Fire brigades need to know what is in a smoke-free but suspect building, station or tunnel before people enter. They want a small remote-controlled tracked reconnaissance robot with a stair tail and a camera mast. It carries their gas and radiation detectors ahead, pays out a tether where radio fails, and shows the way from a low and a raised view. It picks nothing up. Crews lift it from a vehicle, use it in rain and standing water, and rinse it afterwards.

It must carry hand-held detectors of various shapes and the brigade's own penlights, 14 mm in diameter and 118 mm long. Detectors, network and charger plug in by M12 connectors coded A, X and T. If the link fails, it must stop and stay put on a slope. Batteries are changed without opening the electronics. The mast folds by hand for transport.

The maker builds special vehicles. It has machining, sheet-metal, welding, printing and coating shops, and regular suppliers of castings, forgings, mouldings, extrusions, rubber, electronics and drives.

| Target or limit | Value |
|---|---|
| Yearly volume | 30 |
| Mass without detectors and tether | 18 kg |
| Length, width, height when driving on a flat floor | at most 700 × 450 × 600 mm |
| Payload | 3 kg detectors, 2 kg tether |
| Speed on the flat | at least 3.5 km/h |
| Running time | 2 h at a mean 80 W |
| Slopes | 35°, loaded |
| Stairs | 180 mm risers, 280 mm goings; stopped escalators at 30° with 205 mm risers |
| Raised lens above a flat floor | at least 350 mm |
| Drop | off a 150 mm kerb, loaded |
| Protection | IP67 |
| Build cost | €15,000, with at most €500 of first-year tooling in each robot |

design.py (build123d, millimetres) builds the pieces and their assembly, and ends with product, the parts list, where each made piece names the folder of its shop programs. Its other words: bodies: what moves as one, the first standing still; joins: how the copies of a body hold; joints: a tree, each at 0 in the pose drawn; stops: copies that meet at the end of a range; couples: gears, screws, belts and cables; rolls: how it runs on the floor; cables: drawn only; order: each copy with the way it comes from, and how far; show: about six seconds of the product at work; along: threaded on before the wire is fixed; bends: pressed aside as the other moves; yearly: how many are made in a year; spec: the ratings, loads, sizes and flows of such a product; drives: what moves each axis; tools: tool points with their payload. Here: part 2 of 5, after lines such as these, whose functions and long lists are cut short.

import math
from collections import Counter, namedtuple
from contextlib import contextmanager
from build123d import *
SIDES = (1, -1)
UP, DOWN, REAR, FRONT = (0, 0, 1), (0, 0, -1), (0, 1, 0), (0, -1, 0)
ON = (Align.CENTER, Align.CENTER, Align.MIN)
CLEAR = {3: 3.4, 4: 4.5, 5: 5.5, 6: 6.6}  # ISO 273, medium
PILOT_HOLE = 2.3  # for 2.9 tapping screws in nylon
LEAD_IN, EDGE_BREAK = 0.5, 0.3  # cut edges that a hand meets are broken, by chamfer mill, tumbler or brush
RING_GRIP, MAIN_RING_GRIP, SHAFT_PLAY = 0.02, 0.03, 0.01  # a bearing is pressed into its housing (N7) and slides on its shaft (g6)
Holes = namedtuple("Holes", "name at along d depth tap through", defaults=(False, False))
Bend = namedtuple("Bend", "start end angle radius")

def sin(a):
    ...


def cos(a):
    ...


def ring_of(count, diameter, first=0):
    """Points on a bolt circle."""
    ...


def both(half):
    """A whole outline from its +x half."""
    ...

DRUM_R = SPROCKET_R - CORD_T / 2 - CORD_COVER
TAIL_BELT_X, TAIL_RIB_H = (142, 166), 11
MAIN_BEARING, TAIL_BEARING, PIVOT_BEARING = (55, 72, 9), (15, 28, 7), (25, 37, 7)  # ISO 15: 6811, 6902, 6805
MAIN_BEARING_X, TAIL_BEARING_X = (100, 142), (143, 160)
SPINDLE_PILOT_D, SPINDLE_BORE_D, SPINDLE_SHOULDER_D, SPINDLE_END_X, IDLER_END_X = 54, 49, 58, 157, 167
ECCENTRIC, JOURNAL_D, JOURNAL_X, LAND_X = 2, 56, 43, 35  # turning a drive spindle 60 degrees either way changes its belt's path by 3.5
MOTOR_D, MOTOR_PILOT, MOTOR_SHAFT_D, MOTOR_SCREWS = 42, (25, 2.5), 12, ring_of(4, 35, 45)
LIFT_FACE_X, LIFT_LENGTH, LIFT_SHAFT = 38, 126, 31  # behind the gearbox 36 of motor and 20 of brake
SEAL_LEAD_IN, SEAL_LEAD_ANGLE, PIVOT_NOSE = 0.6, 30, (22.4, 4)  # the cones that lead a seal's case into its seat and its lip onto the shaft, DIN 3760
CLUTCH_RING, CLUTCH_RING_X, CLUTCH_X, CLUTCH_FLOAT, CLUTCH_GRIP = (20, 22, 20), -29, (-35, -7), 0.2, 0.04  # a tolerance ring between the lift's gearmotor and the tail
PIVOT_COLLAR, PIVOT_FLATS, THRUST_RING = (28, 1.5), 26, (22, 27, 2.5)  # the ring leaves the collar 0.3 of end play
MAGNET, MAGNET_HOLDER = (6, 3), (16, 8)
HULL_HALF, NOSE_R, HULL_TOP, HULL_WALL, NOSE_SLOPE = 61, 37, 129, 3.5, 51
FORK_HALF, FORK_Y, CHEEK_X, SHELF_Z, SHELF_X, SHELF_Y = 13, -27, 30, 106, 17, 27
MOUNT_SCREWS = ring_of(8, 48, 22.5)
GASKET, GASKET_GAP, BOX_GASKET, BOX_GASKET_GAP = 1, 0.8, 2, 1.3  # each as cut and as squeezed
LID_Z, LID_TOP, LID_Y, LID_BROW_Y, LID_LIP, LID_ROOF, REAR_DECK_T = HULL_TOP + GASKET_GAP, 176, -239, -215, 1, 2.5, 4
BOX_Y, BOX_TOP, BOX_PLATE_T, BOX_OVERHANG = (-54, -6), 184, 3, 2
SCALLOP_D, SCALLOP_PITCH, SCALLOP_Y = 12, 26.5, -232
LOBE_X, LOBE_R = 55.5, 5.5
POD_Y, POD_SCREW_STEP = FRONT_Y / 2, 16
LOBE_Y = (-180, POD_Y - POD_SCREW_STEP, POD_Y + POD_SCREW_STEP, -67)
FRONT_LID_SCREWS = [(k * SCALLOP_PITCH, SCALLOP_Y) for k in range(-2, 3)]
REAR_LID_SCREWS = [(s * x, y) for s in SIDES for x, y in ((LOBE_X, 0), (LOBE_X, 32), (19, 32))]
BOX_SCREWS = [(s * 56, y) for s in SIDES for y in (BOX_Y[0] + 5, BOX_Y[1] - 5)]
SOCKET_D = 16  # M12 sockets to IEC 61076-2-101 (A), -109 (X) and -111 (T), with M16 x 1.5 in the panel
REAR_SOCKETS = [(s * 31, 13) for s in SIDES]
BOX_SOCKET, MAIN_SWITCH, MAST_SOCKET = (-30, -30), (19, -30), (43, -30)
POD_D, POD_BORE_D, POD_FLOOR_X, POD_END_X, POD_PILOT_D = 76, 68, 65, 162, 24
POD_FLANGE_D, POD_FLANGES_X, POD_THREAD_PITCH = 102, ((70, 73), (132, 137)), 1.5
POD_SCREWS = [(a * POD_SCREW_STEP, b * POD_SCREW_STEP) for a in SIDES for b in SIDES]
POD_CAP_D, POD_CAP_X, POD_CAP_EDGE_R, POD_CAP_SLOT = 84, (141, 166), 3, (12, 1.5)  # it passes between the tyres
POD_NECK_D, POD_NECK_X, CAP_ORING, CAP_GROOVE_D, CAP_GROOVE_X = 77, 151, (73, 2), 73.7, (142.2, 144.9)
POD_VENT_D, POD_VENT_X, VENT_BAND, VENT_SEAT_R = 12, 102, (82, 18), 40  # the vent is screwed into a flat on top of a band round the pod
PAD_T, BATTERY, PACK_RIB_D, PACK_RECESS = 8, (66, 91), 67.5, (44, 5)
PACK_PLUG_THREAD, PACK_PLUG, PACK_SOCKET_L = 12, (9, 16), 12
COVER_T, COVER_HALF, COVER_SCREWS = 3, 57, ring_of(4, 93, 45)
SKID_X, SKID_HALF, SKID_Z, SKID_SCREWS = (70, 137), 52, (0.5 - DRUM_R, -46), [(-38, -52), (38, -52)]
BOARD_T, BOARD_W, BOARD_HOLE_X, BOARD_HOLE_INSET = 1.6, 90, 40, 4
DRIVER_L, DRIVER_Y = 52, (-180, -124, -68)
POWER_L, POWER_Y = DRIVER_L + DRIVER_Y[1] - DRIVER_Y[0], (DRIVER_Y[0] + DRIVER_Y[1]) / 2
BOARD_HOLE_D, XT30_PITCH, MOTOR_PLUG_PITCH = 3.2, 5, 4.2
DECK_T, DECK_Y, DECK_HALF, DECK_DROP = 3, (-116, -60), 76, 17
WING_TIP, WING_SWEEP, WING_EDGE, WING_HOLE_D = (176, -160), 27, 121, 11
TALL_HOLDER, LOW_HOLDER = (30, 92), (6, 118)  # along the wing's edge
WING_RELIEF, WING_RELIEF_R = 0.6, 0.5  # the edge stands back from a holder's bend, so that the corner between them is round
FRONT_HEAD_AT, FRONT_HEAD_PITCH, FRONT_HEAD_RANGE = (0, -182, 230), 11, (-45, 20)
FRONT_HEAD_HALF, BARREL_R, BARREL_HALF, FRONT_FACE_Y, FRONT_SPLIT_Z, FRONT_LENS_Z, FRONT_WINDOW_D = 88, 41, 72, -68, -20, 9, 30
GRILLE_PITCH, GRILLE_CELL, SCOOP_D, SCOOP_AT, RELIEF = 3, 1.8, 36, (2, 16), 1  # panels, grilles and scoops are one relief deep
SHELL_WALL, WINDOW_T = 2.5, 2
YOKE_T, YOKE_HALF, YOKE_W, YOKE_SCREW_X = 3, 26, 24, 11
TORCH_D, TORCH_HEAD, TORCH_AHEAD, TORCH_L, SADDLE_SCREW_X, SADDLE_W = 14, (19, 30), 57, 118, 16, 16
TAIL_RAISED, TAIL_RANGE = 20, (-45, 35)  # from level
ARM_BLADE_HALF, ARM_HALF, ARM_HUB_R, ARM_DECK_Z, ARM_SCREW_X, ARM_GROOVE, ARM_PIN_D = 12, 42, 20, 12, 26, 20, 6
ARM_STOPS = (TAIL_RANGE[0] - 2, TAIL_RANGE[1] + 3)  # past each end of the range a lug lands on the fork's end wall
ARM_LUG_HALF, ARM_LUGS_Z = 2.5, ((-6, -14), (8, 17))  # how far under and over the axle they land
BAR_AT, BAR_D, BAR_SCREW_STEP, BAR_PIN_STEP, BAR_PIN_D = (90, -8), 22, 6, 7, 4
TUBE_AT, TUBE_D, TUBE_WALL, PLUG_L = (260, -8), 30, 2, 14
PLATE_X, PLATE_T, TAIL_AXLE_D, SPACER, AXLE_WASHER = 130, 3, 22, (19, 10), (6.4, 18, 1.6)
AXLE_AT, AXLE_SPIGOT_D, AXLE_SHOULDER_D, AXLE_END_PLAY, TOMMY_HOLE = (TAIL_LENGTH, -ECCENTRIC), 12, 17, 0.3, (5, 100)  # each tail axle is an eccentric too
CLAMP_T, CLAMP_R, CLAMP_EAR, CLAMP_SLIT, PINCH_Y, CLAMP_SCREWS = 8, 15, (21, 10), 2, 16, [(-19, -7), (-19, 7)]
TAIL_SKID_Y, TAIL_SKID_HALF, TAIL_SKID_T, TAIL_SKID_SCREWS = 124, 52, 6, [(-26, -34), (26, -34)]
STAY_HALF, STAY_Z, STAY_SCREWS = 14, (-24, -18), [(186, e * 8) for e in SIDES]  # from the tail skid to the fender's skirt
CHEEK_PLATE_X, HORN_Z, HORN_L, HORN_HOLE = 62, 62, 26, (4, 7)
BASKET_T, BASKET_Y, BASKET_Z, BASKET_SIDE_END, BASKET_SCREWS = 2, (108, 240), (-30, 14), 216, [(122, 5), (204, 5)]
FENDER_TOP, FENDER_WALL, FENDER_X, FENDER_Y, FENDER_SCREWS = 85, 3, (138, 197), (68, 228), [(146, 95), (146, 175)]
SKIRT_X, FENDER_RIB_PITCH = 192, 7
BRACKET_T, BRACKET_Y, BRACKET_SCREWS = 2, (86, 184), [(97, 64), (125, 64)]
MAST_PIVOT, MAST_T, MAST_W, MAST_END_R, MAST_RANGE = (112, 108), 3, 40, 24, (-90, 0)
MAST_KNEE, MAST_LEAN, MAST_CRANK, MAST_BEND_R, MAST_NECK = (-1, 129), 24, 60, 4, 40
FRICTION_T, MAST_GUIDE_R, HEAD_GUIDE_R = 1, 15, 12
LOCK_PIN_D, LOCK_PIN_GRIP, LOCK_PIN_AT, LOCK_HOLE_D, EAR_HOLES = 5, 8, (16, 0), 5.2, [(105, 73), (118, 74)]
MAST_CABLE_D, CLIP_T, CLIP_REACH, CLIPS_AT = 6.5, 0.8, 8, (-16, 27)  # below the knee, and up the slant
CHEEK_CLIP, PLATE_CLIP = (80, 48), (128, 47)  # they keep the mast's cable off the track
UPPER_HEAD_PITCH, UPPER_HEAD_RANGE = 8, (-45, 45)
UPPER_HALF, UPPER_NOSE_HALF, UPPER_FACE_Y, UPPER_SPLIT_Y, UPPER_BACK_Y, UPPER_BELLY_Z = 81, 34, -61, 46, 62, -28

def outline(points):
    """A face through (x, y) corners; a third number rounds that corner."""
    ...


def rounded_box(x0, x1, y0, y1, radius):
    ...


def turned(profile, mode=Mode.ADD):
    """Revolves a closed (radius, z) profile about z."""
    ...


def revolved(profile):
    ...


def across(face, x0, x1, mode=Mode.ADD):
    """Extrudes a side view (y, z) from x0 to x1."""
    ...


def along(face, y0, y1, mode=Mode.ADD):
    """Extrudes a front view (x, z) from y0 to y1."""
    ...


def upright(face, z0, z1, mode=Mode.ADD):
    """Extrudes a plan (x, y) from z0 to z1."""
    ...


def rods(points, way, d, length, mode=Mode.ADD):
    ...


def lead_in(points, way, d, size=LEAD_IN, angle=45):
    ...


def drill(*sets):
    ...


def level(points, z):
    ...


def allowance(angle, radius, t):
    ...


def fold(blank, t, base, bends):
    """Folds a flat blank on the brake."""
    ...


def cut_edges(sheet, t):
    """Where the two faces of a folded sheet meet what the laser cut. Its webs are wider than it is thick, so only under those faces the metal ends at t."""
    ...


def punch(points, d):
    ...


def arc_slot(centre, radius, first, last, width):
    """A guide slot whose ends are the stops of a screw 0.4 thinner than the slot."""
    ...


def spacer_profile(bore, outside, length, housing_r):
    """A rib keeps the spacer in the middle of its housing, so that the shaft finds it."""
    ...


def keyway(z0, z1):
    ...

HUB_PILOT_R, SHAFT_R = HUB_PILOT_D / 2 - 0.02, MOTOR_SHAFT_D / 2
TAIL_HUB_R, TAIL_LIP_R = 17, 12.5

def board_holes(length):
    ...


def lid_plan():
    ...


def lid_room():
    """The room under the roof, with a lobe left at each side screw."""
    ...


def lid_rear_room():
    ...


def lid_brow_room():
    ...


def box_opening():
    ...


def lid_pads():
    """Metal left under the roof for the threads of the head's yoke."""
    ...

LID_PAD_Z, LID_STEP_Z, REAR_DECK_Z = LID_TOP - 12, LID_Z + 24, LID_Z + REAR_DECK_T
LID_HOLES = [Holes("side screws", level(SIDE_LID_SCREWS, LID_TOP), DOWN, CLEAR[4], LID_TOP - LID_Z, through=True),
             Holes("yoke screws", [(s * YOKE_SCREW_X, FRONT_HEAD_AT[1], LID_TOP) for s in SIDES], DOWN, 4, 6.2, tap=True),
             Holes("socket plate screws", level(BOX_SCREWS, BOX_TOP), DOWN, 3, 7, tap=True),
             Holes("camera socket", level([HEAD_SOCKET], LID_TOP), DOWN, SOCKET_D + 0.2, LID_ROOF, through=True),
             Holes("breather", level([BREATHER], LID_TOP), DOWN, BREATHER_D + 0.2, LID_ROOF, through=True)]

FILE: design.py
LID_UNDER_HOLES = [Holes("end screws", level(FRONT_LID_SCREWS + REAR_LID_SCREWS, LID_Z), UP, CLEAR[4], REAR_DECK_T, through=True),
                   Holes("sockets", level(REAR_SOCKETS, LID_Z), UP, SOCKET_D + 0.2, REAR_DECK_T, through=True)]
LID_SIDE = [(LID_Y, LID_Z), (NOSE_R, LID_Z), (NOSE_R, REAR_DECK_Z), (BOX_Y[1], REAR_DECK_Z), (BOX_Y[1], BOX_TOP), (BOX_Y[0], BOX_TOP),
            (BOX_Y[0], LID_TOP), (LID_BROW_Y, LID_TOP), (LID_Y, LID_Z + LID_LIP)]


def make_lid():
    with BuildPart() as part:
        across(outline(LID_SIDE), -HULL_HALF, HULL_HALF)
        upright(lid_plan(), LID_Z, BOX_TOP, Mode.INTERSECT)
        upright(lid_room(), LID_Z, LID_TOP - LID_ROOF, Mode.SUBTRACT)
        upright(lid_brow_room(), LID_Z, LID_STEP_Z, Mode.SUBTRACT)
        upright(lid_rear_room(), LID_Z, LID_TOP - LID_ROOF, Mode.SUBTRACT)
        upright(lid_pads(), LID_PAD_Z, LID_TOP - LID_ROOF)
        upright(box_opening(), REAR_DECK_Z, BOX_TOP, Mode.SUBTRACT)
        rods(level(FRONT_LID_SCREWS, REAR_DECK_Z), UP, SCALLOP_D, LID_TOP - LID_Z, Mode.SUBTRACT)
        drill(*LID_HOLES, *LID_UNDER_HOLES)
    return part.part


def box_blank(overhang):
    with BuildSketch(mode=Mode.PRIVATE) as blank:
        with Locations((0, sum(BOX_Y) / 2)):
            RectangleRounded(2 * (HULL_HALF + overhang), BOX_Y[1] - BOX_Y[0] + 2 * overhang, 2)
        punch(BOX_SCREWS, CLEAR[3])
    return blank.sketch


def socket_plate_blank():
    with BuildSketch(mode=Mode.PRIVATE) as blank:
        add(box_blank(BOX_OVERHANG))
        punch([BOX_SOCKET, MAIN_SWITCH, MAST_SOCKET], SOCKET_D + 0.2)
    return blank.sketch


def socket_gasket_blank():
    with BuildSketch(mode=Mode.PRIVATE) as blank:
        add(box_blank(0))
        add(box_opening(), mode=Mode.SUBTRACT)
    return blank.sketch


def make_socket_plate():
    with BuildPart() as part:
        upright(socket_plate_blank(), 0, BOX_PLATE_T)
    return part.part


def make_socket_gasket():
    with BuildPart() as part:
        upright(socket_gasket_blank(), 0, BOX_GASKET)
    return part.part


def board(length):
    with BuildPart() as part:
        with BuildSketch():
            Rectangle(BOARD_W, length)
            punch(board_holes(length), BOARD_HOLE_D)
        extrude(amount=BOARD_T)
    return part.part


def make_driver_board():
    return board(DRIVER_L)


def make_power_board():
    return board(POWER_L)


# Battery pods

POD_R, POD_START_X, POD_THREAD_X = POD_D / 2, HULL_HALF - 3, POD_NECK_X + 2.5
POD_WAIST_D, POD_RELIEF_D, POD_CAP_RELIEF_D = POD_D - 3, POD_D - 2.4, POD_D + 0.6
POD_NECK_R, VENT_BAND_X = POD_NECK_D / 2 - 0.05, (POD_VENT_X - VENT_BAND[1] / 2, POD_VENT_X + VENT_BAND[1] / 2)
POD_PROFILE = [
    (0, POD_START_X), (POD_PILOT_D / 2 - 0.55, POD_START_X), (POD_PILOT_D / 2 - 0.05, POD_START_X + LEAD_IN), (POD_PILOT_D / 2 - 0.05, HULL_HALF),
    (POD_R - 1, HULL_HALF), (POD_R - 1, POD_FLANGES_X[0][0]), (POD_FLANGE_D / 2, POD_FLANGES_X[0][0]), (POD_FLANGE_D / 2, POD_FLANGES_X[0][1]), (POD_WAIST_D / 2, POD_FLANGES_X[0][1]),
    (POD_WAIST_D / 2, VENT_BAND_X[0]), *[(VENT_BAND[0] / 2, x) for x in VENT_BAND_X], (POD_WAIST_D / 2, VENT_BAND_X[1]),
    (POD_WAIST_D / 2, POD_FLANGES_X[1][0]), (POD_FLANGE_D / 2, POD_FLANGES_X[1][0]), (POD_FLANGE_D / 2, POD_FLANGES_X[1][1]), (POD_NECK_R, POD_FLANGES_X[1][1]),
    (POD_NECK_R, CAP_GROOVE_X[0]), *[(CAP_GROOVE_D / 2, x) for x in CAP_GROOVE_X], (POD_NECK_R, CAP_GROOVE_X[1]),
    (POD_NECK_R, POD_NECK_X), (POD_RELIEF_D / 2, POD_NECK_X), (POD_RELIEF_D / 2, POD_THREAD_X), (POD_R, POD_THREAD_X), (POD_R, POD_END_X - 1), (POD_R - 1, POD_END_X),
    (POD_BORE_D / 2 + LEAD_IN, POD_END_X), (POD_BORE_D / 2, POD_END_X - LEAD_IN), (POD_BORE_D / 2, POD_FLOOR_X), (0, POD_FLOOR_X)]
POD_HOLES = [Holes("hull screws", level(POD_SCREWS, HULL_HALF), UP, CLEAR[4], POD_FLOOR_X - HULL_HALF, through=True),
             Holes("cover screws", level(COVER_SCREWS, POD_FLANGES_X[1][1]), DOWN, 3, POD_FLANGES_X[1][1] - POD_FLANGES_X[1][0], tap=True, through=True),
             Holes("battery plug", [(0, 0, POD_START_X)], UP, PACK_PLUG_THREAD, POD_FLOOR_X - POD_START_X, tap=True, through=True)]
POD_VENT = Holes("vent", [(0, VENT_SEAT_R, POD_VENT_X)], FRONT, POD_VENT_D, VENT_SEAT_R - POD_BORE_D / 2 + 1, tap=True, through=True)


def make_pod():
    with BuildPart() as part:
        turned(POD_PROFILE)
        with Locations((0, VENT_SEAT_R, POD_VENT_X)):
            Box(VENT_BAND[0], VENT_BAND[0] / 2 - VENT_SEAT_R, VENT_BAND[1], align=(Align.CENTER, Align.MIN, Align.CENTER), mode=Mode.SUBTRACT)
        drill(*POD_HOLES, POD_VENT)
    return part.part


# The cap's mouth slides over a greased O-ring on the pod's neck, and its floor stops on the pod's end
POD_CAP_BORE_X, POD_CAP_RELIEF_X = POD_NECK_X + 1, POD_END_X - 2.5
POD_CAP_PROFILE = [
    (POD_NECK_D / 2 + 0.4, POD_CAP_X[0]), (POD_CAP_D / 2, POD_CAP_X[0]), (POD_CAP_D / 2, POD_CAP_X[1], POD_CAP_EDGE_R), (0, POD_CAP_X[1]), (0, POD_END_X),
    (POD_CAP_RELIEF_D / 2, POD_END_X), (POD_CAP_RELIEF_D / 2, POD_CAP_RELIEF_X), (POD_R, POD_CAP_RELIEF_X), (POD_R, POD_CAP_BORE_X + 0.5),
    (POD_NECK_D / 2, POD_CAP_BORE_X), (POD_NECK_D / 2, POD_CAP_X[0] + 1)]


def pod_cap_slot():
    with BuildSketch(mode=Mode.PRIVATE) as slot:
        SlotOverall(POD_CAP_D - 14, POD_CAP_SLOT[0], rotation=50)
    return slot.sketch


def make_pod_cap():
    with BuildPart() as part:
        turned(POD_CAP_PROFILE)
        upright(pod_cap_slot(), POD_CAP_X[1] - POD_CAP_SLOT[1], POD_CAP_X[1], Mode.SUBTRACT)
    return part.part


def disc_blank(d, hole=0):
    with BuildSketch(mode=Mode.PRIVATE) as blank:
        Circle(d / 2)
        if hole:
            Circle(hole / 2, mode=Mode.SUBTRACT)
    return blank.sketch


def disc(d, hole, t):
    with BuildPart() as part:
        upright(disc_blank(d, hole), 0, t)
    return part.part


PAD_D, PAD_HOLE_D = 36, 18


def make_battery_pad():
    return disc(PAD_D, PAD_HOLE_D, PAD_T)


def track_cover_blank():
    with BuildSketch(mode=Mode.PRIVATE) as blank:
        RectangleRounded(180, 2 * COVER_HALF, 2)
        punch([(s * POD_Y, 0) for s in SIDES], 2 * (DRUM_R + ECCENTRIC + 1))
        punch([(0, 0)], POD_NECK_D + 0.3)
        punch(COVER_SCREWS, CLEAR[3])
        punch(SKID_SCREWS, CLEAR[4])
    return blank.sketch


def make_track_cover():
    with BuildPart() as part:
        upright(track_cover_blank(), 0, COVER_T)
    return part.part


def skid_side():
    with BuildSketch(mode=Mode.PRIVATE) as side:
        add(outline(both([(SKID_HALF - 7, SKID_Z[0], 10), (SKID_HALF, SKID_Z[0] + 4, 2), (SKID_HALF, SKID_Z[1])])))
        Circle(POD_FLANGE_D / 2, mode=Mode.SUBTRACT)
    return side.sketch


SKID_HOLES = [Holes("cover screws", level(SKID_SCREWS, SKID_X[1]), DOWN, 4, 14, tap=True)]


def make_skid():
    with BuildPart() as part:
        upright(skid_side(), *SKID_X)
        drill(*SKID_HOLES)
    return part.part


# Tail lift

PIVOT_R, PIVOT_X, PIVOT_BORE_END = PIVOT_BEARING[0] / 2 - SHAFT_PLAY, (-CHEEK_X - PIVOT_COLLAR[1], CHEEK_X + PIVOT_NOSE[1]), CLUTCH_X[1] + 2
HOLDER_X, GLUE_GAP = PIVOT_X[1] - MAGNET_HOLDER[1], 0.1
PIVOT_SHAFT_PROFILE = [
    (CLUTCH_RING[1] / 2 + LEAD_IN, PIVOT_X[0]), (PIVOT_COLLAR[0] / 2, PIVOT_X[0]), (PIVOT_COLLAR[0] / 2, -CHEEK_X), (PIVOT_R, -CHEEK_X), (PIVOT_R, CHEEK_X), (PIVOT_NOSE[0] / 2, PIVOT_X[1]),
    (MAGNET_HOLDER[0] / 2, PIVOT_X[1]), (MAGNET_HOLDER[0] / 2, HOLDER_X + 1), (MAGNET_HOLDER[0] / 2 - 1, HOLDER_X), (0, HOLDER_X),
    (0, PIVOT_BORE_END), (CLUTCH_RING[1] / 2 - 1, PIVOT_BORE_END), (CLUTCH_RING[1] / 2, PIVOT_BORE_END - 1), (CLUTCH_RING[1] / 2, PIVOT_X[0] + 1.5)]
PIVOT_PIN = Holes("cross pin", [(0, PIVOT_R, 0)], FRONT, ARM_PIN_D, 2 * PIVOT_R, through=True)


def make_pivot_shaft():
    """Its collar runs between the right bearing and a thrust ring, so no groove passes the seals' lips. The collar's flats clock the cross hole, whose mouths are sunk."""
    with BuildPart() as part:
        turned(PIVOT_SHAFT_PROFILE)
        with Locations(*[(0, s * (PIVOT_FLATS + 4) / 2, PIVOT_X[0]) for s in SIDES]):
            Box(PIVOT_COLLAR[0], 4, PIVOT_COLLAR[1], align=ON, mode=Mode.SUBTRACT)
        drill(PIVOT_PIN)
        for s in SIDES:
            lead_in([(0, s * PIVOT_R, 0)], (0, -s, 0), ARM_PIN_D)
    return part.part


CLUTCH_R, CLUTCH_GROOVE_X = CLUTCH_RING[1] / 2 - CLUTCH_FLOAT, (CLUTCH_RING_X - 0.1, CLUTCH_RING_X + CLUTCH_RING[2] + 0.1)
CLUTCH_PROFILE = [
    (SHAFT_R + LEAD_IN, CLUTCH_X[0]), (CLUTCH_R, CLUTCH_X[0]), (CLUTCH_R, CLUTCH_GROOVE_X[0]), *[(CLUTCH_RING[0] / 2, x) for x in CLUTCH_GROOVE_X],
    (CLUTCH_R, CLUTCH_GROOVE_X[1]), (CLUTCH_R, CLUTCH_X[1] - LEAD_IN), (CLUTCH_R - LEAD_IN, CLUTCH_X[1]), (SHAFT_R, CLUTCH_X[1]), (SHAFT_R, CLUTCH_X[0] + LEAD_IN)]


def make_clutch_sleeve():
    """Keyed to the gearmotor, and as hard as the shaft. The ring in its groove slips at 34 to 42 N m: over twice the 15 that the loaded tail carries on a slope,
    and under the reducer's 45 and the brake's 62. The encoder reads the shaft, so the angle stays known."""
    with BuildPart() as part:
        turned(CLUTCH_PROFILE)
        keyway(*CLUTCH_X)
    return part.part


THRUST_PROFILE = [(THRUST_RING[0] / 2, 0), (THRUST_RING[1] / 2, 0), (THRUST_RING[1] / 2, THRUST_RING[2]), (THRUST_RING[0] / 2, THRUST_RING[2])]


def make_thrust_ring():
    """Rides on the clutch sleeve, between the shaft's collar and the gearmotor's mount."""
    with BuildPart() as part:
        turned(THRUST_PROFILE)
    return part.part


HOLDER_R, MAGNET_SEAT_D, MAGNET_X = (MAGNET_HOLDER[0] - GLUE_GAP) / 2, MAGNET[0] + GLUE_GAP, PIVOT_X[1] - MAGNET[1]
HOLDER_PROFILE = [(0, HOLDER_X), (HOLDER_R - 1, HOLDER_X), (HOLDER_R, HOLDER_X + 1), (HOLDER_R, PIVOT_X[1]),
                  (MAGNET_SEAT_D / 2, PIVOT_X[1]), (MAGNET_SEAT_D / 2, MAGNET_X), (0, MAGNET_X)]


def make_magnet_holder():
    """Keeps the shaft's steel 5 away from the encoder's magnet."""
    with BuildPart() as part:
        turned(HOLDER_PROFILE)
    return part.part


MOUNT_R, MOUNT_HEAD_X, MOUNT_ROOM_R = SPINDLE_PILOT_D / 2 - 0.03, CHEEK_X + 4.3, PIVOT_BEARING[1] / 2 - 1.5  # its face holds the bearing's outer ring
MOUNT_PROFILE = [(MOUNT_ROOM_R, CHEEK_X), (MOUNT_R - LEAD_IN, CHEEK_X), (MOUNT_R, CHEEK_X + LEAD_IN), (MOUNT_R, LIFT_FACE_X),
                 (MOTOR_PILOT[0] / 2 + 0.3, LIFT_FACE_X), (MOTOR_PILOT[0] / 2, LIFT_FACE_X - 0.3), (MOTOR_PILOT[0] / 2, MOUNT_HEAD_X), (MOUNT_ROOM_R, MOUNT_HEAD_X)]
MOUNT_MOTOR_SCREWS = ring_of(4, 35)
MOUNT_HOLES = [Holes("screw heads", level(MOUNT_MOTOR_SCREWS, CHEEK_X), UP, 8, MOUNT_HEAD_X - CHEEK_X),
               Holes("gearmotor screws", level(MOUNT_MOTOR_SCREWS, CHEEK_X), UP, CLEAR[4], LIFT_FACE_X - CHEEK_X, through=True),
               Holes("hull screws", level(MOUNT_SCREWS, CHEEK_X), UP, CLEAR[3], LIFT_FACE_X - CHEEK_X, through=True)]


def make_lift_mount():
    with BuildPart() as part:
        turned(MOUNT_PROFILE)
        drill(*MOUNT_HOLES)
    return part.part


ARM_BORE_D, BAR_BORE_D = PIVOT_BEARING[0], BAR_D + 0.1
ARM_RIB_Z, ARM_FRONT_Y, ARM_END_Y, ARM_BELLY_Z = 21, 56, BAR_AT[0] + 16, BAR_AT[1] - 20


def arm_body():
    """Its front stands 5 clear of hull and lid at the upper stop."""
    return outline([(ARM_FRONT_Y, -10, 3), (ARM_FRONT_Y, 0, 3), (70, ARM_RIB_Z, 4), (78, ARM_RIB_Z, 4), (84, ARM_DECK_Z, 8.5), (ARM_END_Y, ARM_DECK_Z, 6), (ARM_END_Y, ARM_BELLY_Z, 14),
                    (78, ARM_BELLY_Z, 14)])


def arm_side():
    with BuildSketch(mode=Mode.PRIVATE) as side:
        add(outline([(0, ARM_HUB_R), (-ARM_HUB_R, ARM_HUB_R, ARM_HUB_R - 0.1), (-ARM_HUB_R, -ARM_HUB_R, ARM_HUB_R - 0.1), (8, -ARM_HUB_R, 15), (BAR_AT[0], -ARM_HUB_R),
                     (BAR_AT[0], ARM_DECK_Z), (20, ARM_DECK_Z, 12), (9, ARM_HUB_R, 12)]))
        add(arm_body())
        fillet([side.vertices().sort_by_distance(p)[0] for p in ((64, ARM_DECK_Z, 0), (68, -ARM_HUB_R, 0))], 8.5)
    return side.sketch


def arm_lugs():
    """The side view with the lugs that are the tail's stops."""
    with BuildSketch(mode=Mode.PRIVATE) as side:
        for stop, (near, far) in zip(ARM_STOPS, ARM_LUGS_Z):
            add(Rot(0, 0, -stop) * outline([(-15, near - math.copysign(12, near)), (FORK_Y, near), (FORK_Y, far), (-6, far)]))
        add(arm_side())
        fillet([v for v in side.vertices() if abs(Vector(v).length - ARM_HUB_R) < 0.5 and v.X < 5 and abs(v.Y) > 1], 8.5)
    return side.sketch


def arm_grooves():
    with BuildSketch(mode=Mode.PRIVATE) as grooves:
        with Locations(*[(k * ARM_SCREW_X, 70) for k in (-1, 0, 1)]):
            Rectangle(ARM_GROOVE, 56)
    return grooves.sketch


ARM_HOLES = [Holes("bar screws", [(s * ARM_SCREW_X, BAR_AT[0], ARM_DECK_Z) for s in SIDES], DOWN, CLEAR[5], ARM_DECK_Z - BAR_AT[1], through=True),
             Holes("bar pin", [(0, BAR_AT[0], ARM_DECK_Z)], DOWN, ARM_PIN_D, ARM_DECK_Z - ARM_BELLY_Z, through=True)]
ARM_PIN = Holes("cross pin", [(0, 0, ARM_HUB_R + 6)], DOWN, ARM_PIN_D, 2 * ARM_HUB_R + 11, through=True)


def make_tail_arm():
    with BuildPart() as part:
        across(arm_side(), -ARM_BLADE_HALF, ARM_BLADE_HALF)
        across(arm_lugs(), -ARM_LUG_HALF, ARM_LUG_HALF)
        across(arm_body(), -ARM_HALF, ARM_HALF)
        upright(arm_grooves(), ARM_DECK_Z, ARM_RIB_Z, Mode.SUBTRACT)
        rods([(-ARM_HALF, 0, 0)], (1, 0, 0), ARM_BORE_D, 2 * ARM_HALF, Mode.SUBTRACT)
        rods([(-ARM_HALF, *BAR_AT)], (1, 0, 0), BAR_BORE_D, 2 * ARM_HALF, Mode.SUBTRACT)
        for s in SIDES:
            lead_in([(s * ARM_BLADE_HALF, 0, 0)], (-s, 0, 0), ARM_BORE_D)
            lead_in([(s * ARM_HALF, *BAR_AT)], (-s, 0, 0), BAR_BORE_D)
        drill(*ARM_HOLES, ARM_PIN)
    return part.part


# Tail frame

BAR_R = BAR_D / 2
BAR_PROFILE = [(0, -PLATE_X), (BAR_R - LEAD_IN, -PLATE_X), (BAR_R, LEAD_IN - PLATE_X), (BAR_R, PLATE_X - LEAD_IN), (BAR_R - LEAD_IN, PLATE_X), (0, PLATE_X)]
BAR_HOLES = [*[Holes("side plate screws", [(e * BAR_SCREW_STEP, 0, s * PLATE_X) for e in SIDES], (0, 0, -s), 5, 11, tap=True) for s in SIDES],
             Holes("arm screws", [(0, BAR_D / 2, s * ARM_SCREW_X) for s in SIDES], FRONT, 5, 13, tap=True),
             *[Holes("side plate pins", [(0, e * BAR_PIN_STEP, s * PLATE_X) for e in SIDES], (0, 0, -s), BAR_PIN_D, 15) for s in SIDES],
             Holes("arm pin", [(0, BAR_R, 0)], FRONT, ARM_PIN_D, BAR_D, through=True)]


def make_front_bar():
    with BuildPart() as part:
        turned(BAR_PROFILE)
        drill(*BAR_HOLES)
    return part.part


def make_rear_tube():
    with BuildPart() as part:
        upright(disc_blank(TUBE_D, TUBE_D - 2 * TUBE_WALL), -PLATE_X, PLATE_X)
    return part.part


PLUG_R = TUBE_D / 2 - TUBE_WALL - 0.15
PLUG_PROFILE = [(0, 0), (PLUG_R - 1, 0), (PLUG_R, 1), (PLUG_R, PLUG_L), (0, PLUG_L)]
PLUG_HOLES = [Holes("side plate screw", [(0, 0, PLUG_L)], DOWN, 6, PLUG_L, tap=True, through=True)]


def make_tube_plug():
    with BuildPart() as part:
        turned(PLUG_PROFILE)
        drill(*PLUG_HOLES)
    return part.part


AXLE_X, AXLE_R = (CHEEK_PLATE_X - AXLE_END_PLAY, TAIL_BEARING_X[1] + TAIL_BEARING[2] - 0.5), (TAIL_BEARING[0] - SHAFT_PLAY) / 2
AXLE_HOLE_D, AXLE_BODY_X = TAIL_BEARING[0] + 0.2, (CHEEK_PLATE_X + PLATE_T, PLATE_X + PLATE_T + CLAMP_T)
AXLE_BODY_R, AXLE_SPIGOT_R = TAIL_AXLE_D / 2 - 0.02, AXLE_SPIGOT_D / 2
AXLE_BODY_PROFILE = [(0, AXLE_X[0]), (AXLE_SPIGOT_R - LEAD_IN, AXLE_X[0]), (AXLE_SPIGOT_R, AXLE_X[0] + LEAD_IN), (AXLE_SPIGOT_R, AXLE_BODY_X[0]), (AXLE_BODY_R, AXLE_BODY_X[0]),
                     (AXLE_BODY_R, AXLE_BODY_X[1]), (0, AXLE_BODY_X[1])]
AXLE_JOURNAL_PROFILE = [(0, AXLE_BODY_X[1]), (AXLE_SHOULDER_D / 2, AXLE_BODY_X[1]), (AXLE_SHOULDER_D / 2, TAIL_BEARING_X[0]), (AXLE_R, TAIL_BEARING_X[0]), (AXLE_R, AXLE_X[1] - LEAD_IN),
                        (AXLE_R - LEAD_IN, AXLE_X[1]), (0, AXLE_X[1])]
TAIL_AXLE_HOLES = [Holes("cheek screw", [(0, -ECCENTRIC, AXLE_X[0])], UP, 6, 12, tap=True), Holes("bearing screw", [(0, 0, AXLE_X[1])], DOWN, 6, 12, tap=True),
                   Holes("tommy bar", [(0, AXLE_BODY_R - ECCENTRIC, TOMMY_HOLE[1])], FRONT, TOMMY_HOLE[0], 2 * AXLE_BODY_R, through=True)]


def make_tail_axle():
    """Its body turns in round holes of cheek and side plate, so the wheel's journal stays square to the tail while a tommy bar swings it back against the belt."""
    with BuildPart() as part:
        turned(AXLE_JOURNAL_PROFILE)
        add(Pos(0, -ECCENTRIC) * revolved(AXLE_BODY_PROFILE))
        drill(*TAIL_AXLE_HOLES)
    return part.part


SPACER_PROFILE = spacer_profile(AXLE_HOLE_D, *SPACER, TAIL_LIP_R)


def make_axle_spacer():
    with BuildPart() as part:
        turned(SPACER_PROFILE)
    return part.part


CLAMP_HOLES = [Holes("side plate screws", level(CLAMP_SCREWS, CLAMP_T), DOWN, 4, CLAMP_T, tap=True, through=True)]
PINCH_HOLES = [Holes("pinch screw", [(PINCH_Y, CLAMP_EAR[1], CLAMP_T / 2)], FRONT, CLEAR[4], CLAMP_EAR[1] - CLAMP_SLIT / 2, through=True),
               Holes("its thread", [(PINCH_Y, -CLAMP_EAR[1], CLAMP_T / 2)], REAR, 4, CLAMP_EAR[1] - CLAMP_SLIT / 2, tap=True, through=True)]


def clamp_side():
    front = CLAMP_SCREWS[0][0] - 5
    return outline([(front, 3 - CLAMP_R, 5), (0, -CLAMP_R - 0.5, 20), (PINCH_Y - 4, -CLAMP_EAR[1], 5.5), (CLAMP_EAR[0], -CLAMP_EAR[1], 1),
                    (CLAMP_EAR[0], CLAMP_EAR[1], 1), (PINCH_Y - 4, CLAMP_EAR[1], 5.5), (0, CLAMP_R + 0.5, 20), (front, CLAMP_R - 3, 5)])


def make_axle_clamp():
    """Screwed to the side plate by its back, so both jaws are free; one screw across the slit locks the axle once the belt is tight."""
    with BuildPart() as part:
        upright(clamp_side(), 0, CLAMP_T)
        rods([(0, 0, 0)], UP, TAIL_AXLE_D, CLAMP_T, Mode.SUBTRACT)
        lead_in([(0, 0, 0)], UP, TAIL_AXLE_D)
        lead_in([(0, 0, CLAMP_T)], DOWN, TAIL_AXLE_D)
        Box(CLAMP_EAR[0], CLAMP_SLIT, CLAMP_T, align=(Align.MIN, Align.CENTER, Align.MIN), mode=Mode.SUBTRACT)
        drill(*CLAMP_HOLES, *PINCH_HOLES)
    return part.part

def make_tail_skid():
    """Backs the tail belt's lower run on step edges; two posts hold it to the side plate, and a stay reaches through the belt's loop to the fender's skirt."""
    inner, outer, sole, top = PLATE_X + PLATE_T, TAIL_BELT_X[1] - 1, SKID_Z[0], SKID_Z[0] + TAIL_SKID_T
    with BuildPart() as part:
        upright(outline(both([(TAIL_SKID_HALF - 8, sole, 10), (TAIL_SKID_HALF, sole + 3, 1), (TAIL_SKID_HALF, top, 1)])), inner, outer)
        for x, z in TAIL_SKID_SCREWS:
            across(outline([(top - 1, inner), (z + 18, inner), (z + 18, inner + 4), (z, inner + 12), (top, outer), (top - 1, outer)]), x - 6, x + 6)
        upright(rounded_box(-STAY_HALF, STAY_HALF, *STAY_Z, 1), inner, SKIRT_X - 0.5)
        across(outline([(top - 1, inner), (STAY_Z[0], inner), (STAY_Z[0], outer + 14), (top, outer), (top - 1, outer)]), -2, 2)  # the stay's web
        drill(Holes("inserts", level(TAIL_SKID_SCREWS, inner), UP, 5, 8), Holes("fender screws", [(y, STAY_Z[0], x) for x, y in STAY_SCREWS], REAR, CLEAR[4], STAY_Z[1] - STAY_Z[0]))
    return part.part


BAR_SCREWS = [(BAR_AT[0] + e * BAR_SCREW_STEP, BAR_AT[1]) for e in SIDES]
BAR_PINS = [(BAR_AT[0], BAR_AT[1] + e * BAR_PIN_STEP) for e in SIDES]  # they carry the lift's torque
PLATE_CLAMP_SCREWS, PLATE_SKID_SCREWS = [(AXLE_AT[0] + y, AXLE_AT[1] + z) for y, z in CLAMP_SCREWS], [(TAIL_SKID_Y + y, z) for y, z in TAIL_SKID_SCREWS]
MAST_GUIDE_ANGLE, LOCK_PIN = -90, (MAST_PIVOT[0] + LOCK_PIN_AT[0], MAST_PIVOT[1] + LOCK_PIN_AT[1])


def side_plate_blank():
    y, z = MAST_PIVOT
    rows = {28: range(98, 205, 26), 10: range(111, 205, 26), -8: range(124, 180, 26), -26: range(111, 205, 26), 46: [111]}
    with BuildSketch(mode=Mode.PRIVATE) as blank:
        add(outline([(76, -40, 20), (76, 4, 10), (82, 20, 20), (y - MAST_END_R, z), (y + MAST_END_R, z), (145, 42, 12), (282, 42, 41), (282, -42, 41)]))
        with Locations(MAST_PIVOT):
            Circle(MAST_END_R)
        punch([(at, height) for height, ys in rows.items() for at in ys], 14)
        punch([AXLE_AT], TAIL_AXLE_D + 0.2)
        punch([TUBE_AT, MAST_PIVOT, *EAR_HOLES], CLEAR[6])
        punch(BAR_SCREWS, CLEAR[5])
        punch(BRACKET_SCREWS + PLATE_CLAMP_SCREWS + PLATE_SKID_SCREWS, CLEAR[4])
        punch([PLATE_CLIP], CLEAR[3])
        punch([LOCK_PIN], LOCK_HOLE_D)
        arc_slot(MAST_PIVOT, MAST_GUIDE_R, MAST_GUIDE_ANGLE + MAST_RANGE[0], MAST_GUIDE_ANGLE + MAST_RANGE[1], 5.4)
    return blank.sketch


SIDE_PLATE_PINS = Holes("pins", level(BAR_PINS, PLATE_T), DOWN, BAR_PIN_D, PLATE_T, through=True)


def make_side_plate():
    with BuildPart() as part:
        upright(side_plate_blank(), 0, PLATE_T)
        drill(SIDE_PLATE_PINS)
    return part.part


HORNS, HORN_BEND_Z = ((66, 88), (240, 262)), HORN_Z - 2 * PLATE_T
HORN_ALLOWANCE = allowance(90, PLATE_T, PLATE_T)


def cheek_blank():
    """The basket's side, with two horns that the tether is wound on."""
    (a, b), (c, d), tip = *HORNS, HORN_BEND_Z + HORN_ALLOWANCE + HORN_L
    with BuildSketch(mode=Mode.PRIVATE) as blank:
        add(outline([(a, -32, 14), (a, tip, 6), (b, tip, 6), (b, 48, 2), (100, 48, 4), (100, 16, 4), (c, 16, 4), (c, tip, 6), (d, tip, 6), (d, 30, 8), (282, 12, 14), (282, -32, 22)]))
        punch([BAR_AT], BAR_D + 0.3)
        punch([TUBE_AT], TUBE_D + 0.3)
        punch([(82, 27)], 20)
        punch([(sum(horn) / 2, tip - HORN_HOLE[1]) for horn in HORNS], HORN_HOLE[0])
        punch([AXLE_AT], AXLE_SPIGOT_D + 0.2)
        punch([CHEEK_CLIP], CLEAR[3])
        punch(BASKET_SCREWS, CLEAR[4])
        punch(basket_side_holes(), 11)
    return blank.sketch


CHEEK_BASE = (110, -28)


def cheek_bends(s):
    z = HORN_BEND_Z + HORN_ALLOWANCE / 2
    return [Bend((a, z), (b, z), 90 * s, PLATE_T) for a, b in HORNS]


def cheek(s):
    with BuildPart() as part:
        fold(cheek_blank(), PLATE_T, CHEEK_BASE, cheek_bends(s))
    return part.part


def make_left_cheek():
    return cheek(1)


def make_right_cheek():
    return cheek(-1)


def basket_side_holes():
    return [(y, 3) for y in range(138, 200, 25)] + [(y, -13) for y in range(126, 205, 25)]


BASKET_ALLOWANCE, BASKET_SETBACK = allowance(90, BASKET_T, BASKET_T), 2 * BASKET_T
BASKET_HALF, BASKET_FLOOR_Y = CHEEK_PLATE_X - BASKET_SETBACK, (BASKET_Y[0] + BASKET_SETBACK, BASKET_Y[1] - BASKET_SETBACK)
BASKET_BASE = (48, 160)
BASKET_SIDE_Y, BASKET_END_HALF = (BASKET_FLOOR_Y[0] + 1, BASKET_SIDE_END), BASKET_HALF - 1


def basket_blank():
    laid = lambda z: z - BASKET_Z[0] - BASKET_SETBACK + BASKET_ALLOWANCE  # from the floor's edge to that height on a wall
    (y0, y1), x, wall, lip = BASKET_FLOOR_Y, BASKET_HALF, laid(BASKET_Z[1]), laid(BASKET_Z[0] + 13)
    with BuildSketch(mode=Mode.PRIVATE) as blank:
        add(outline(both([(BASKET_END_HALF, y0 - wall, 3), (BASKET_END_HALF, BASKET_SIDE_Y[0], 0.9), (x + wall, BASKET_SIDE_Y[0], 3), (x + wall, BASKET_SIDE_END, 3),
                          (BASKET_END_HALF, BASKET_SIDE_END, 0.9), (BASKET_END_HALF, y1 + lip, 3)])))
        punch([(at, y) for row, y in enumerate(range(131, 220, 28)) for at in ((-32, 0, 32), (-16, 16))[row % 2]], 23)
        punch([(s * (x + laid(z)), y) for s in SIDES for y, z in basket_side_holes()], 11)
        punch([(s * (x + laid(z)), y) for s in SIDES for y, z in BASKET_SCREWS], CLEAR[4])
        punch([(at, y0 - laid(3)) for at in range(-33, 34, 22)] + [(at, y0 - laid(-13)) for at in range(-44, 45, 22)], 11)
    return blank.sketch


def basket_bends():
    x, y0, y1 = BASKET_HALF + BASKET_ALLOWANCE / 2, BASKET_FLOOR_Y[0] - BASKET_ALLOWANCE / 2, BASKET_FLOOR_Y[1] + BASKET_ALLOWANCE / 2
    return [*[Bend((-BASKET_END_HALF, y), (BASKET_END_HALF, y), 90, BASKET_T) for y in (y1, y0)], *[Bend((s * x, BASKET_SIDE_Y[0]), (s * x, BASKET_SIDE_END), 90, BASKET_T) for s in SIDES]]


def make_basket():
    with BuildPart() as part:
        fold(basket_blank(), BASKET_T, BASKET_BASE, basket_bends())
    return part.part


BRACKET_TOP, BRACKET_MID = FENDER_TOP - FENDER_WALL, sum(BRACKET_Y) / 2
BRACKET_BEND_Z, BRACKET_ALLOWANCE = BRACKET_TOP - 2 * BRACKET_T, allowance(90, BRACKET_T, BRACKET_T)
CLINCH_HOLE, BRACKET_BASE = 4.2, (0, 62)


def fender_bracket_blank():
    """The same on both sides, so it has the side plate's pair of holes twice."""
    shelf = lambda x: BRACKET_BEND_Z + BRACKET_ALLOWANCE + x - PLATE_X - PLATE_T - 2 * BRACKET_T
    with BuildSketch(mode=Mode.PRIVATE) as blank:
        add(rounded_box(BRACKET_Y[0] - BRACKET_MID, BRACKET_Y[1] - BRACKET_MID, 57, shelf(154), 3))
        punch([(s * (y - BRACKET_MID), z) for s in SIDES for y, z in BRACKET_SCREWS], CLEAR[4])
        punch([(y - BRACKET_MID, shelf(x)) for x, y in FENDER_SCREWS], CLINCH_HOLE)
    return blank.sketch


def fender_bracket_bends():
    z = BRACKET_BEND_Z + BRACKET_ALLOWANCE / 2
    return [Bend((BRACKET_Y[0] - BRACKET_MID, z), (BRACKET_Y[1] - BRACKET_MID, z), 90, BRACKET_T)]


def make_fender_bracket():
    with BuildPart() as part:
        fold(fender_bracket_blank(), BRACKET_T, BRACKET_BASE, fender_bracket_bends())
    return part.part


def fender_section(y, top, ridge, eave):
    """The roof with its side bevel, seen from the front."""
    (x0, x1), wall = FENDER_X, FENDER_WALL
    return Plane.XZ.offset(-y) * outline([(x0, top), (ridge, top), (x1, eave), (x1, eave - 5), (SKIRT_X, eave - 5), (SKIRT_X, eave + 1 - wall), (ridge - 1, top - wall), (x0, top - wall)])


def skirt_side():
    front = FENDER_Y[0]
    return outline([(front, 42), (front, 34), (78, -4), (78, -16), (86, -28), (150, -26), (152, 10), (162, 44), (186, 64), (186, 66)])


def make_left_fender():
    (y0, y1), top, face = FENDER_Y, FENDER_TOP, FENDER_X[1]
    with BuildPart() as part:
        loft([fender_section(y0, top, 176, 44), fender_section(y1 - 14, top, 177, 76), fender_section(y1, top - 3.5, 184, 77)], ruled=True)
        across(skirt_side(), SKIRT_X, SKIRT_X + FENDER_WALL)
        with BuildSketch(mode=Mode.PRIVATE) as relief:
            with Locations((140, 18)):
                with GridLocations(1, FENDER_RIB_PITCH, 1, 9):
                    Rectangle(80, FENDER_RIB_PITCH / 2)
            add(skirt_side(), mode=Mode.INTERSECT)
        across(relief.sketch, SKIRT_X, face - RELIEF)  # louvre ribs
        across(outline([(y0, 42), (y0, 34), (78, -4), (78, -10), (104, -10, 2), (116, 20, 60), (142, 44, 60), (176, 56), (182, 65)]), SKIRT_X, face)  # the arched shield
        across(outline([(77, 33), (108, 41, 80), (146, 53), (122, 37, 40), (106, 15, 40), (98, 1, 2), (86, 1, 2)]), SKIRT_X + FENDER_WALL, face, Mode.SUBTRACT)
        along(outline([(STAY_SCREWS[0][0] - 6, STAY_Z[1]), (SKIRT_X, STAY_Z[1]), (SKIRT_X, STAY_Z[1] + 22), (STAY_SCREWS[0][0] - 6, STAY_Z[1] + 10)]),
              TAIL_SKID_Y - STAY_HALF, TAIL_SKID_Y + STAY_HALF)  # the lug on the stay
        drill(Holes("roof screws", level(FENDER_SCREWS, top), DOWN, CLEAR[3], FENDER_WALL), Holes("inserts", [(x, TAIL_SKID_Y + y, STAY_Z[1]) for x, y in STAY_SCREWS], UP, 5, 8))
    return part.part


def make_right_fender():
    with BuildPart() as part:
        add(make_left_fender())
        mirror(about=Plane.YZ, mode=Mode.REPLACE)
    return part.part


# Mast: the blank lies about its lower pivot, x to the rear

MAST_X = PLATE_X + PLATE_T + FRICTION_T
MAST_NEUTRAL_R, MAST_ALLOWANCE = MAST_BEND_R + MAST_T / 2, allowance(MAST_CRANK, MAST_BEND_R, MAST_T)
MAST_SLANT = (MAST_X - UPPER_HALF - FRICTION_T - 2 * MAST_NEUTRAL_R * (1 - cos(MAST_CRANK))) / sin(MAST_CRANK)
MAST_RISE = 2 * MAST_NEUTRAL_R * sin(MAST_CRANK) + MAST_SLANT * cos(MAST_CRANK) + MAST_NECK
MAST_BASE = (0, 15)
HEAD_SLOTS_AT = 20  # the row of the three screws, from the head's own level


def up_mast(length, aside=0):
    """A point of the blank beyond the knee."""
    return (MAST_KNEE[0] + length * sin(MAST_LEAN) + aside * cos(MAST_LEAN), MAST_KNEE[1] + length * cos(MAST_LEAN) - aside * sin(MAST_LEAN))


def mast_blank():
    half, neck = MAST_W / 2, 2 * MAST_ALLOWANCE + MAST_SLANT + MAST_NECK
    with BuildSketch(mode=Mode.PRIVATE) as blank:
        with BuildLine():
            ThreePointArc((1 - MAST_END_R, -5), (-35, 70), up_mast(0, -half))
            Polyline(up_mast(0, -half), up_mast(neck, -half), up_mast(neck, half), up_mast(0, half))
            ThreePointArc(up_mast(0, half), (9, 72), (MAST_END_R - 2, 7))
            Line((MAST_END_R - 2, 7), (1 - MAST_END_R, -5))
        make_face()
        with Locations((0, 0), up_mast(neck)):
            Circle(MAST_END_R)
        punch([(-21, 37), (0, 39), (-24, 58), (-3, 61), (-24, 79), (-4, 82)], 13)
        punch([(-21, 100), (-1, 101), (-15, 118)], 10)
        punch([up_mast(MAST_ALLOWANCE + at, aside) for at in (16, 38) for aside in (-9, 9)], 11)
        punch([up_mast(CLIPS_AT[0], CLIP_REACH), up_mast(MAST_ALLOWANCE + CLIPS_AT[1], CLIP_REACH)], CLEAR[3])
        punch([(0, 0)], CLEAR[6])
        punch([(0, -MAST_GUIDE_R), LOCK_PIN_AT], LOCK_HOLE_D)
        punch([up_mast(neck)], CLEAR[5])
        for end in (0, 180):
            drawn = end + HEAD_SLOTS_AT + UPPER_HEAD_PITCH - TAIL_RAISED
            arc_slot(up_mast(neck), HEAD_GUIDE_R, drawn + UPPER_HEAD_RANGE[0], drawn + UPPER_HEAD_RANGE[1], 4.4)
    return blank.sketch


def mast_bends(s):
    return [Bend(up_mast(at, -MAST_W / 2), up_mast(at, MAST_W / 2), way * s * MAST_CRANK, MAST_BEND_R)
            for at, way in ((MAST_ALLOWANCE / 2, -1), (1.5 * MAST_ALLOWANCE + MAST_SLANT, 1))]


def mast(s):
    with BuildPart() as part:
        fold(mast_blank(), MAST_T, MAST_BASE, mast_bends(s))
    return part.part


def make_left_mast():
    return mast(1)


def make_right_mast():
    return mast(-1)


# Detector deck

DECK_ALLOWANCE = allowance(90, DECK_T, DECK_T)
DECK_RISER = DECK_DROP - 3 * DECK_T
WING_ROOT = DECK_HALF + 3 * DECK_T
WING_SHIFT = DECK_HALF + 2 * DECK_ALLOWANCE + DECK_RISER - WING_ROOT  # how much further out a wing lies in the blank
WING_Z, DECK_BASE = LID_TOP - DECK_DROP, (0, sum(DECK_Y) / 2)


def on_wing(s, length, out=0, shift=WING_SHIFT):
    """A point so far along a wing's outer edge from its tip, and so far beyond it."""
    return (s * (WING_TIP[0] + shift - length * sin(WING_SWEEP) + out * cos(WING_SWEEP)), WING_TIP[1] + length * cos(WING_SWEEP) + out * sin(WING_SWEEP))


def on_holder(s, length, height, *radius):
    return (*on_wing(s, length, DECK_ALLOWANCE + height - DECK_T), *radius)


def deck_blank():
    (a, b), (c, d), (y0, y1) = TALL_HOLDER, LOW_HOLDER, DECK_Y
    band = [(0, 18), (7, 20, 2), (7, 44, 2), (0, 46), (0, 78), (7, 80, 2), (7, 108, 3)]
    root = lambda s, length: (*on_wing(s, length, -WING_RELIEF), WING_RELIEF_R)
    tall = [root(1, a), *[on_holder(1, a - w, *h) for w, *h in band], *[on_holder(1, b + w, *h) for w, *h in reversed(band)], root(1, b)]
    low = [root(-1, c), on_holder(-1, c, 6), on_holder(-1, -14, 6, 2), on_holder(-1, -14, 54, 4), on_holder(-1, 16, 54, 4), on_holder(-1, 18, 90, 3),
           on_holder(-1, 42, 90, 3), on_holder(-1, 44, 54, 4), on_holder(-1, d, 54, 4), root(-1, d)]

    def wing(s, holder):
        return [(s * (WING_ROOT + WING_SHIFT + 2), y0), (s * (98 + WING_SHIFT), y0 - 4, 6), (*on_wing(s, -4, -24), 6), (*on_wing(s, -4, -WING_RELIEF), 5), *holder,
                (*on_wing(s, WING_EDGE + 4, -WING_RELIEF), 3), (s * (WING_ROOT + WING_SHIFT + 2), y1)]

    with BuildSketch(mode=Mode.PRIVATE) as blank:
        add(outline(wing(1, tall) + wing(-1, low)[::-1]))
        for s in SIDES:
            punch([on_wing(s, 12 + 17.5 * k, -13) for k in range(6)] + [on_wing(s, 54 + 18 * k, -31) for k in range(4)], WING_HOLE_D)
            punch([(s * LOBE_X, y) for y in LOBE_Y[2:]], CLEAR[4])
            punch([(s * 66, -86)], 10)
        punch([on_holder(1, a + at, h) for h in (15, 54, 72) for at in (13, 31, 49)] + [on_holder(1, a + at, 63) for at in (22, 40)], 8)
        punch([on_holder(-1, at, h) for at in (24, 36) for h in (48, 59, 70, 81)], 5.5)
        punch([on_holder(-1, at, 45) for at in (2, 54, 72, 90, 108)], 8)
        with Locations(Pos(*on_holder(-1, 30, 39)) * Rot(0, 0, 90 - WING_SWEEP)):
            SlotOverall(22, 4, mode=Mode.SUBTRACT)
    return blank.sketch


def deck_bends():
    holders = [Bend(on_wing(s, a, DECK_ALLOWANCE / 2), on_wing(s, b, DECK_ALLOWANCE / 2), 90, DECK_T) for s, (a, b) in ((1, TALL_HOLDER), (-1, LOW_HOLDER))]
    steps = [Bend((s * x, DECK_Y[0]), (s * x, DECK_Y[1]), angle, DECK_T) for s in SIDES
             for x, angle in ((DECK_HALF + 1.5 * DECK_ALLOWANCE + DECK_RISER, 90), (DECK_HALF + DECK_ALLOWANCE / 2, -90))]
    return steps + holders


def make_deck():
    """Hands strap the detectors to it, so its cut edges are broken on both faces."""
    with BuildPart() as part:
        fold(deck_blank(), DECK_T, DECK_BASE, deck_bends())
        chamfer(cut_edges(part.part, DECK_T), EDGE_BREAK)
    return part.part


# Front head

YOKE_PIVOT_Z, YOKE_BEND_R = FRONT_HEAD_AT[2] - LID_TOP, 4.5  # inside
YOKE_H = YOKE_PIVOT_Z + 10
YOKE_HOLES = [Holes("pivots", [(-YOKE_HALF, 0, YOKE_PIVOT_Z)], (1, 0, 0), CLEAR[5], 2 * YOKE_HALF, through=True),
              Holes("lid screws", [(s * YOKE_SCREW_X, 0, 0) for s in SIDES], UP, CLEAR[4], YOKE_T, through=True)]


def make_yoke():
    with BuildPart() as part:
        along(outline(both([(YOKE_HALF, 0, YOKE_BEND_R + YOKE_T), (YOKE_HALF, YOKE_H)])), -YOKE_W / 2, YOKE_W / 2)
        along(outline(both([(YOKE_HALF - YOKE_T, YOKE_T, YOKE_BEND_R), (YOKE_HALF - YOKE_T, YOKE_H)])), -YOKE_W / 2, YOKE_W / 2, Mode.SUBTRACT)
        drill(*YOKE_HOLES)
    return part.part


def front_plan(inset=0, front=0):
    return outline(both([(18, FRONT_FACE_Y + inset), (20, FRONT_FACE_Y - 9 + front), (24, FRONT_FACE_Y - 9 + front), (77 - inset / 2, -53 + front), (FRONT_HEAD_HALF - inset, -38 + front / 2),
                         (FRONT_HEAD_HALF - inset, 18), (BARREL_HALF + 4 - inset, BARREL_R - 5), (BARREL_HALF + 4 - inset, BARREL_R + 1)]))


def front_body(inset=0):
    """The front head's shape, or the room in it: plan, side view and front view cut each other."""
    top = BARREL_R + 1 - inset
    with BuildPart(mode=Mode.PRIVATE) as body:
        upright(front_plan(inset, 5 * inset), -BARREL_R, top)
        across(outline([(-80, FRONT_SPLIT_Z - 5), (-80, top - 6), (-56, top), (BARREL_R - inset, top, BARREL_R - inset - 1), (BARREL_R - inset, inset - BARREL_R, BARREL_R - inset - 1),
                        (-20, inset - BARREL_R, 20), (-42, FRONT_SPLIT_Z - 5)]), -FRONT_HEAD_HALF, FRONT_HEAD_HALF, Mode.INTERSECT)
        along(outline(both([(BARREL_HALF - inset, -BARREL_R), (BARREL_HALF - inset, FRONT_SPLIT_Z - 8), (FRONT_HEAD_HALF - inset, 4), (FRONT_HEAD_HALF - inset, top - 10 + inset / 2), (68, top)])),
              -80, BARREL_R, Mode.INTERSECT)
    return body.part


def torch_pads(torch, foot_z):
    """Raised seats for the penlights, with pilot holes for their saddles."""
    x, y, z = torch
    for s in SIDES:
        loft([Plane.XY.offset(h) * rounded_box(s * x - 23 - grow, s * x + 23 + grow, y - 9 - grow, y + 9 + grow, 8 + grow) for h, grow in ((foot_z, 3), (z - 1, 0))])
        rods([(s * x, y - 20, z)], REAR, TORCH_D, 40, Mode.SUBTRACT)
        drill(Holes("saddle screws", [(s * x + e * SADDLE_SCREW_X, y, z - 1) for e in SIDES], DOWN, PILOT_HOLE, 11))


def lens_opening(face_y, z, window_d):
    drill(Holes("window", [(0, face_y - 12, z)], REAR, window_d + 0.4, 12 + WINDOW_T), Holes("lens", [(0, face_y, z)], REAR, window_d - 5, 8))


SHELL_TAB_Y = 32


def cable_notch(more=0):
    return rounded_box(-9 - more, 9 + more, FRONT_SPLIT_Z - 12, 14 + more, 8 + more)


def notch_rim():
    """A bead round the cable notch, on the barrel's back."""
    with BuildPart(mode=Mode.PRIVATE) as bead:
        along(cable_notch(3), 25, 50)
        across(disc_blank(2 * BARREL_R + 3, 2 * BARREL_R - 2), -20, 20, Mode.INTERSECT)
    return bead.part


def grille():
    """A lattice of blind cells, on the floor of each cheek."""
    with BuildSketch(mode=Mode.PRIVATE) as cells:
        for count in (6, 5):
            with GridLocations(GRILLE_PITCH / sin(45), GRILLE_PITCH / sin(45), count, count):
                Rectangle(GRILLE_CELL, GRILLE_CELL, rotation=45)
    return cells.sketch
